**Kick-off: disposable 96-well PCR plate, 0.2 mL**

Diagnostic and research labs want a plate for fluorescence-read PCR. It is filled by pipette, sealed, spun, cycled once and thrown away. We plan 2,000,000 a year. It is a cheap consumable, so unit cost matters greatly.

**Must fit**
- Multichannel pipettes: 8 × 12 wells at 9 mm pitch (ANSI/SLAS 4), each within 0.35 mm of its place.
- Cycler block: holes taper 17° included. A well may reach 11 mm below the hole's 6.0 mm diameter. Hole mouths are up to 6.4 mm across, in a flat face that extends beyond the plate.
- Heated lid: pressing pad 118 × 78 mm, 2 mm proud of the lid. It closes on a seal plane 20.2 to 21.2 mm above the well tips.
- Sealing film, 118 × 78 mm, or strip caps with 5.5 mm plugs.
- Nests for the 127.76 × 85.48 mm standard footprint.

**Targets**
- 0.2 mL working volume, at least 0.3 mL to the brim. Reactions are 10 to 100 µL.
- The plate delays heat reaching the sample by no more than 1 s.
- Bright, even signal, read from above, whatever the block's finish.
- Each well sealed separately, with the film's edges shielded from handling.
- Lid load 300 N at 100 °C. Spin at 2,000 g in a rack that supports the wells.
- Robot grip of 25 N on the long sides, with under 1 mm of bow. Pad height can be set.
- Robots take plates one at a time from a stack.
- No more than 25 g.
- Orientation clear by eye and touch.
- Guidance for cutting between any two columns, for part runs.

**Environment**
Storage at -20 °C, runs from 4 to 100 °C, autoclaving empty at 121 °C, wiping with ethanol or bleach. Nothing that touches the sample may inhibit the reaction.

Processes and suppliers are open.

## Design

**What the block, lid and spin demand**

The lid puts 300 / 96 = 3.1 N on each well. The spin is harsher: a 21.6 g plate with 96 × 0.2 g of sample weighs 40.8 g, so at 2,000 g it presses down with about 800 N, or 8.3 N a well. The lid load comes hot, the spin load cold. The block fixes the outside of each cone. I am free to choose the walls, the seal and everything that joins the wells.

**1. One moulding, not a frame with wells**

A rigid frame with thin wells moulded into it would warp less, but it needs two materials and two shots for a throwaway item. Thermoforming would draw 6 mm wells over 20 mm deep, with little control of the wall that sets the heating time. I choose one injection moulding in medical polypropylene. It bears 121 °C when unloaded, ethanol and bleach, and flows into thin walls. White pigment reflects the signal upwards and hides the block.

**2. A skirt that stops above the block**

A skirt down to the bench would land on the flat block face before the wells seat. With no skirt a gripper has only the edge of the deck and rim, 3.3 mm high. So I use a half skirt.
- A 6.4 mm hole mouth lies 0.2 / tan 8.5° = 1.34 mm above the 6.0 mm diameter, which is 12.04 mm above the tips.
- The skirt ends at 12.5 mm, and the plate stands on its tips on the bench.
- The outside is 124.6 × 84.2 mm at the lower edge. That leaves 1.6 and 0.6 mm a side in a standard nest, and room for the film inside.

**3. Wells: thin where heat passes**

- The cone is 6.0 mm across at 10.7 mm above the tip, 17° included, with a ball tip of 1.63 mm radius. That leaves 0.3 mm of the block's depth for cones moulded under size.
- The cone wall is 0.25 mm. Its lag is about t² / diffusivity = 0.25² / 0.1 = 0.6 s. A 0.4 mm wall would take 1.6 s.
- The floor is 0.3 mm, thicker than the cone because the plate stands on it. Its lag, through the plastic alone, is 0.3² / 0.1 = 0.9 s, where 0.4 mm would take 1.6 s.
- The thin cone holds about 0.11 mL, so a 100 µL reaction lies wholly within it. The neck above can be thicker, 0.38 to 0.46 mm.
- To the brim a well holds 0.35 mL.
- The bore is 5.4 mm below the mouth, so a 5.5 mm plug stretches it by 0.1 mm. The mouth opens to 6.0 mm over 0.5 mm to guide tips and plugs.

Under the lid, the taper turns 3.1 N into 3.1 / sin 8.5° = 21 N against about 140 mm² of cone, or 0.15 MPa. The hoop stress is about 0.15 × 3 / 0.25 = 1.8 MPa. Polypropylene at 100 °C still yields above about 5 MPa. The spin gives about 4.8 MPa, at room temperature.

**4. Ninety-six seals inside a rim**

Film on a flat deck would let a leak run to the next well. Each mouth therefore has a ring 0.5 mm high with a flat top 0.5 mm wide, and the ring tops stand 2 mm apart. They lie at 20.7 mm, in the middle of the lid's range.

A rim round the deck shields the film's edges. It stands 1.8 mm above the ring tops, so the lid's 2 mm pad reaches the film first. At ring height the inside is about 121.8 × 81.4 mm, which leaves 1.9 and 1.7 mm a side round the film.

**5. A deck stiff enough to grip, within 25 g**

Rim and skirt form an edge beam about 1 mm thick and 10 mm high. Between them the deck is 1 mm thick, with five cross ribs and three long ribs under it, each 0.6 × 4 mm, at 18 mm pitch between the wells.
- An 18 mm strip of deck with one rib has a second moment of area of about 17 mm⁴, against 1.5 mm⁴ without. Both ignore the well holes.
- A plain deck of equal stiffness would be about 2.2 mm thick and bring the plate to about 27 g.
- The ribs end at 15.2 mm, 3.2 mm above the highest block face.
- Volume is 12.6 cm³ in wells, 6.0 in deck, 3.6 in skirt and rim and 1.7 in ribs. That is 23.9 × 0.905 = 21.6 g.

**6. Which way round, and where to cut**

The corner at A12 is cut by 3.6 mm, which can be seen and felt. Eleven grooves, 0.8 mm wide and 0.3 mm deep, mark every gap between columns and leave 0.7 mm of deck.

**7. Filling thin cones from a thick deck**

One central gate would be 59 mm from the corner wells. Eight gates bring every well within 32 mm: four on score lines and four in the end margins. Each gate sits in a dimple 0.3 mm deep, so its mark starts 0.8 mm below the film. A pad under each dimple keeps the deck 1 mm thick. A 0.3 mm flare leads melt from the deck into each neck.

**Making**

- **Tool:** one cavity, parted at the skirt's lower edge, with a straight pull along the wells and no slides. At an estimated 8 s cycle, two million plates take 2,000,000 × 8 / 3,600 = 4,400 h a year.
- **Draft:** skirt and rim 3°, necks 1° outside, bores and ribs 0.5°.
- **Fixed half:** polished core pins for the bores, drawn back through an insert that strips the rings.
- **Moving half:** well pockets with a vent pin at each tip. Ejectors push under the deck and on the ribs, never on cones or rings.
- **Bought in:** medical polypropylene with titanium dioxide and no release agent, and a hot runner with eight 0.8 mm valve gates. There is no runner scrap or trimming.
- **Cleanliness:** moulded and packed in a cleanroom.

**From press to bag**

Nothing is joined.
1. Mould and eject.
2. Take out by robot and cool flat.
3. Inspect for short shots, flash and warp.
4. Test every well for pinholes.
5. Stack with a loose frame between plates, and bag.

**Check against the brief**

The model that follows lacks the nest adapter and the stacking frame, which are still to be designed. Both hold up the plate's release.

| Target | Verdict |
|---|---|
| 9 mm grid, within 0.35 mm | Nominal met; measure after shrinkage |
| Block fit | Met at nominal size: 10.7 mm cone with 0.3 mm of depth to spare, skirt 0.46 mm clear of the highest face; measure moulded cones |
| Lid pad and seal plane | Met at nominal size: 20.7 mm, rim 0.2 mm short of the lid |
| Film; caps | Film fits; cap force to be tested, estimated 15 to 40 N each |
| Standard nest | Fits inside at 124.6 × 84.2 mm; missed where the nest's walls are under 12.5 mm high, as they pass below the skirt and do not locate it. An adapter of the standard footprint, with holes for the cones, must fill the nest; it is one more piece to buy, and its height has to be worked out |
| Volume | Met: 0.35 mL to the brim |
| Heat lag under 1 s | Met at nominal size through the cone: 0.6 s. Not shown at the floor: 0.3² / 0.1 = 0.9 s is for the plastic alone, and the ball tip hangs 11 − 10.7 = 0.3 mm or more above the hole's bottom. The delay from that air has to be worked out before release. Test 10 µL reactions. A 0.3 mm floor has more risk of pinholes than one of 0.4 mm. At 0.32 mm it would miss, so moulded floors must be measured |
| Bright, even signal | To be tested |
| Separate seals, shielded film | Provided; leak rate to be tested |
| 300 N lid at 100 °C | Stress is low at 1.8 MPa; creep to be tested |
| 2,000 g spin | Stress is low at 4.8 MPa; to be tested |
| 25 N grip, under 1 mm bow | To be tested: estimated under 0.1 mm at deck level, but over 1 mm on the skirt's lower edge |
| One plate at a time | Missed: nested plates may drag the next one along. The loose frame between them, how robots set it aside and its cost have to be worked out |
| 25 g | Met: 21.6 g |
| Orientation | Met: cut corner |
| Cutting guidance | Met: 11 lines |
| Temperatures, wiping, no inhibition | Material suits; to be tested |
| Low cost | Not costed |

**Trade-offs, and what must change**

- **Skirt clearance:** a cone 0.05 mm under size sinks 0.17 mm. If the cone were the full 11 mm long, that would use up the 0.16 mm gap over the widest-mouthed block and take the tip past the 11 mm depth limit. So the cone ends 10.7 mm below its 6.0 mm diameter: 10.7 + 0.17 = 10.87 mm deep, with the skirt still 0.29 mm clear. The 0.05 mm is a guess, so moulded cones must be measured.
- **Stacking:** plates nest on their cones at 11.5 mm pitch and may drag the next one along. A stop below the skirt would have to reach under 11.0 mm and would hit the block. A rim tall enough to act as a stop would hit the lid. A loose frame 2 mm thick must go between each rim and the skirt above, where the gap is 11.5 + 12.5 − 22.5 = 1.5 mm. Robots must set it aside, and its cost has to be worked out.
- **Gripping:** the skirt leans in, so flat jaws touch its lower edge first. Robots should grip at deck level.
- **Film corner:** at A12 a square-cornered film or lid pad has only about 0.6 mm of room, so the film must be laid centrally.
- **Cutting:** all eleven lines cross the three long ribs, the skirt and the rim, and five also run along a cross rib and will cut harder.
- **Filling:** the 4 : 1 step from deck to cone wall and the small gates make short shots the main moulding risk.
- **Marking:** there are no row letters or column numbers.

design.py (build123d, millimetres) builds the pieces and their assembly, and ends with product, the parts list, where each made piece names the folder of its shop programs. Its other words: bodies: what moves as one, the first standing still; order: each copy with the way it comes from, and how far; yearly: how many are made in a year; spec: the ratings, loads, sizes and flows of such a product.

FILE: design.py
"""96-well semi-skirted PCR plate, 0.2 mL, with a raised rim: one moulding in white polypropylene."""
from math import cos, radians, sin, tan

from build123d import *


# Well grid (ANSI/SLAS 4 pitch), centred on the frame; the tips stand on z = 0
COLUMNS, ROWS, PITCH = 12, 8, 9

# Frame: one wall, the half skirt below the deck and the rim above it
LENGTH, WIDTH = 124.6, 84.2      # at the skirt's lower edge
SKIRT_Z = 12.5                   # clears a flat block with the widest 0.2 mL holes, 6.4 at the mouth
DECK_Z, RIM_Z = 20.2, 22.5
WALL = 1                         # deck and skirt
UNDER_DECK_Z = DECK_Z - WALL
WALL_DRAFT = 3
CORNER_R = 1
INSIDE_R, ROOT_R = 0.8, 0.3
RIM_LAND, RIM_EDGE_R = 0.8, 0.2
CUT_CORNER = 3.6                 # keys the plate at A12

# Ribs under the deck tie opposite skirts against a gripper's pinch, and end above the block
CROSS_RIBS, LONG_RIBS, RIB_PITCH = 5, 3, 2 * PITCH
RIB_WIDTH, RIB_HEIGHT, RIB_DRAFT = 0.6, 4, 0.5

# Well: outside as the 0.2 mL tube that a cycler block takes, bore for 0.2 mL strip caps
WELL_HEIGHT = 20.7
SHOULDER_D, CONE_HEIGHT, CONE_ANGLE = 6, 10.7, 17  # a block allows 11; the rest is for cones under size
CONE_WALL, FLOOR = 0.25, 0.3     # thin for heat; thicker where it stands on the bench
NECK_DRAFT, BORE_DRAFT = 1, 0.5
NECK_FLARE = 0.3                 # leads the melt from the deck into the neck
BORE_D = 5.4                     # below the mouth
MOUTH_D, LEAD_IN = 6, 0.5
RING_D, RING_TOP_D = 7.5, 7      # the film seals on the ring's flat top

# Marks in the deck: score lines between the columns, and eight dimples that sink the gates below the film
SCORE_LENGTH, SCORE_WIDTH = 76, 0.8
MARK_DEPTH, MARK_DRAFT = 0.3, 40
GATE_Y = 3 * PITCH
MID_GATE_X, MID_DIMPLE_D = PITCH, 2.5
END_GATE_X, END_DIMPLE_D = 57, 3.5  # the pair by row H mirrors that by row A for an even fill
GATE_PAD_D = 4.5                 # under each dimple, keeps the deck's full wall
MID_GATES, END_GATES = (GridLocations(2 * x, 2 * GATE_Y, 2, 2) for x in (MID_GATE_X, END_GATE_X))


def slope(angle):
    return tan(radians(angle))


def outline(z, inset, radius):
    """The frame's plan at height z, inset from its leaning outer face."""
    inset += (z - SKIRT_Z) * slope(WALL_DRAFT)
    with BuildSketch(Plane.XY.offset(z)) as plan:
        Rectangle(LENGTH - 2 * inset, WIDTH - 2 * inset)
        a12 = plan.vertices().sort_by(Axis((0, 0, 0), (1, 1, 0)))[-1]
        chamfer(a12, CUT_CORNER - inset * (1 - slope(22.5)))
        fillet(plan.vertices(), radius)
    return plan.sketch


def well():
    """One well, revolved: ball tip, thin cone, neck, and the collar that passes through the deck as the ring."""
    lean = CONE_ANGLE / 2
    tip_r = (SHOULDER_D / 2 - CONE_HEIGHT * slope(lean)) * cos(radians(lean)) / (1 - sin(radians(lean)))
    floor_r = tip_r - CONE_WALL + (FLOOR - CONE_WALL) * sin(radians(lean)) / (1 - sin(radians(lean)))
    root = (SHOULDER_D / 2 + (UNDER_DECK_Z - CONE_HEIGHT) * slope(NECK_DRAFT), UNDER_DECK_Z)
    throat = (BORE_D / 2, WELL_HEIGHT - LEAD_IN)
    with BuildPart() as part:
        with BuildSketch(Plane.XZ) as section:
            with BuildLine():
                tip = CenterArc((0, tip_r), tip_r, -90, 90 - lean)
                floor = CenterArc((0, FLOOR + floor_r), floor_r, -90, 90 - lean)
                knee = Axis(floor @ 1, floor % 1).intersect(Axis(throat, (slope(BORE_DRAFT), 1)))
                Polyline(tip @ 1, (SHOULDER_D / 2, CONE_HEIGHT), root, (RING_D / 2, UNDER_DECK_Z), (RING_D / 2, DECK_Z),
                         (RING_TOP_D / 2, WELL_HEIGHT), (MOUTH_D / 2, WELL_HEIGHT), throat, knee, floor @ 1)
                Line(tip @ 0, floor @ 0)
            make_face()
            chamfer(section.vertices().sort_by_distance(root)[0], NECK_FLARE)
        revolve(axis=Axis.Z)
    return part.part


def make_plate():
    one_well = well()
    with BuildPart() as plate:
        # Frame, hollowed from below for the skirt and from above for the rim
        extrude(outline(SKIRT_Z, 0, CORNER_R), RIM_Z - SKIRT_Z, taper=WALL_DRAFT)
        extrude(outline(SKIRT_Z, WALL, INSIDE_R), UNDER_DECK_Z - SKIRT_Z, taper=WALL_DRAFT, mode=Mode.SUBTRACT)
        extrude(-outline(RIM_Z, RIM_LAND, INSIDE_R).face(), RIM_Z - DECK_Z, taper=WALL_DRAFT, mode=Mode.SUBTRACT)

        # Ribs, then the roots and the rim rounded
        under_deck = Plane((0, 0, UNDER_DECK_Z), x_dir=(-1, 0, 0), z_dir=(0, 0, -1))
        with BuildSketch(under_deck), GridLocations(RIB_PITCH, 0, CROSS_RIBS, 1):
            Rectangle(RIB_WIDTH, WIDTH - 2 * WALL)
        extrude(amount=RIB_HEIGHT, taper=RIB_DRAFT)
        with BuildSketch(under_deck), GridLocations(0, RIB_PITCH, 1, LONG_RIBS):
            Rectangle(LENGTH - 2 * WALL, RIB_WIDTH)
        extrude(amount=RIB_HEIGHT, taper=RIB_DRAFT)
        for z in (UNDER_DECK_Z, DECK_Z):
            fillet(plate.edges().filter_by_position(Axis.Z, z, z + 0.01), ROOT_R)
        fillet(plate.edges().group_by(Axis.Z)[-1], RIM_EDGE_R)

        # Gate pads below the deck; score lines and gate dimples in its top
        with BuildSketch(under_deck), Locations(*MID_GATES, *END_GATES):
            Circle(GATE_PAD_D / 2)
        extrude(amount=MARK_DEPTH, taper=MARK_DRAFT)
        into_deck = Plane((0, 0, DECK_Z), x_dir=(-1, 0, 0), z_dir=(0, 0, -1))
        with BuildSketch(into_deck):
            with GridLocations(PITCH, 0, COLUMNS - 1, 1):
                SlotOverall(SCORE_LENGTH, SCORE_WIDTH, rotation=90)
        extrude(amount=MARK_DEPTH, taper=MARK_DRAFT, mode=Mode.SUBTRACT)
        with BuildSketch(into_deck):
            with Locations(*MID_GATES):
                Circle(MID_DIMPLE_D / 2)
            with Locations(*END_GATES):
                Circle(END_DIMPLE_D / 2)
        extrude(amount=MARK_DEPTH, taper=MARK_DRAFT, mode=Mode.SUBTRACT)

        # Wells
        with Locations((0, 0, DECK_Z)), GridLocations(PITCH, PITCH, COLUMNS, ROWS):
            Hole(RING_D / 2, WALL)
        with GridLocations(PITCH, PITCH, COLUMNS, ROWS):
            add(one_well)
    return plate.part


if __name__ == "__main__":
    plate = make_plate()
    assembly = Compound(children=[
        Location((0, 0, 0)) * plate,  # Plate-1
    ])

# Where it is touched: the long skirt face at deck level, the mouth of well H1, and the top of its ring
SKIRT_GRIP = [0, -WIDTH / 2 + (UNDER_DECK_Z - SKIRT_Z) * slope(WALL_DRAFT), UNDER_DECK_Z]
MOUTH_H1 = [-(COLUMNS - 1) * PITCH / 2, -(ROWS - 1) * PITCH / 2, WELL_HEIGHT]
RING_H1 = [MOUTH_H1[0], MOUTH_H1[1] - (MOUTH_D + RING_TOP_D) / 4, WELL_HEIGHT]

product = {
    "name": "96-well semi-skirted PCR plate, 0.2 mL",
    "yearly": 2000000,
    "pieces": {"Plate": {"folder": "plate", "material": "PP medical", "finish": "white plastic"}},
    "bodies": {"plate": ["Plate-1"]},
    "order": [{"put": ["Plate-1"]}],
    "spec": {
        "size": [LENGTH, WIDTH, RIM_Z],
        "grams": 21.6,
        "mates": [["Plate-1", "pitch 9"], ["Plate-1", "tube 0.2"]],
        "wetted": ["Plate-1"],
        "meets": ["water", "ethanol", "bleach", "autoclave"],
        "range_c": [-20, 121],  # 121 only empty and unloaded; 100 in a run
        "rcf": 2000,  # at room temperature, in a rack that bears the cones
        "loads": [{"on": "Plate-1", "newtons": 300, "way": [0, 0, -1]}],  # a cycler's lid; in use the cones bear it, not the tips
        "acts": [
            {"act": "lift", "mate": "bench", "from": 0, "to": 30, "grip": "Plate-1", "at": SKIRT_GRIP,
             "by": ["weight"], "curve": [[0, 0.21], [30, 0.21]], "source": "worked"},
            # Flat jaws bend the leaning skirt in until they land at deck level
            {"act": "plate grip", "mate": "gripper", "from": 0, "to": 0.75, "grip": "Plate-1", "at": SKIRT_GRIP,
             "by": ["skirt backed by the deck and its ribs"], "curve": [[0, 0], [0.7, 8], [0.75, 26]], "source": "worked"},
            {"act": "fill a well", "mate": "tip 200", "from": 0, "to": 19, "hold": "Plate-1", "at": MOUTH_H1,
             "by": ["tip sliding on the wall"], "curve": [[0, 0], [17, 0], [19, 0.2]], "source": "estimated"},
            {"act": "rub film down", "mate": "sealing film", "from": 0, "to": COLUMNS * PITCH, "hold": "Plate-1", "at": RING_H1,
             "by": ["applicator dragging over the rings"], "curve": [[0, 0], [2, 5], [COLUMNS * PITCH, 5]], "source": "estimated"},
            # In place of film, for each cap: a plug taken as 0.1 over the bore, which stops on the ring
            {"act": "strip cap", "mate": "0.2 mL cap strip", "from": 0, "to": 3, "hold": "Plate-1", "at": RING_H1,
             "by": ["hoop stretch of ring and neck"], "curve": [[0, 0], [LEAD_IN, 2], [1, 15], [2.8, 22], [3, 40]], "source": "worked"},
            {"act": "plate in nest", "mate": "tube 0.2 hole", "from": 0, "to": CONE_HEIGHT, "grip": "Plate-1", "at": SKIRT_GRIP,
             "by": ["taper friction"], "curve": [[0, -0.2], [CONE_HEIGHT - 0.2, -0.2], [CONE_HEIGHT, 5]], "source": "estimated"},
            {"act": "heated lid clamp", "mate": "cycler lid", "from": 0, "to": 1, "hold": "Plate-1", "at": RING_H1,
             "by": ["the lid's springs, through rings and cones"], "curve": [[0, 0], [1, 150]], "source": "usual value"},
            {"act": "plate out of block", "mate": "tube 0.2 hole", "from": CONE_HEIGHT, "to": 0, "grip": "Plate-1", "at": SKIRT_GRIP,
             "by": ["taper friction"], "curve": [[CONE_HEIGHT, 14], [CONE_HEIGHT - 0.2, 0.2], [0, 0.2]], "source": "worked"},
            {"act": "seal peel", "mate": "sealing film", "from": 0, "to": COLUMNS * PITCH, "hold": "Plate-1", "at": RING_H1,
             "by": ["adhesive"], "curve": [[0, 0], [5, 12], [100, 10], [COLUMNS * PITCH, 0]], "source": "usual value"},
        ],
    },
}
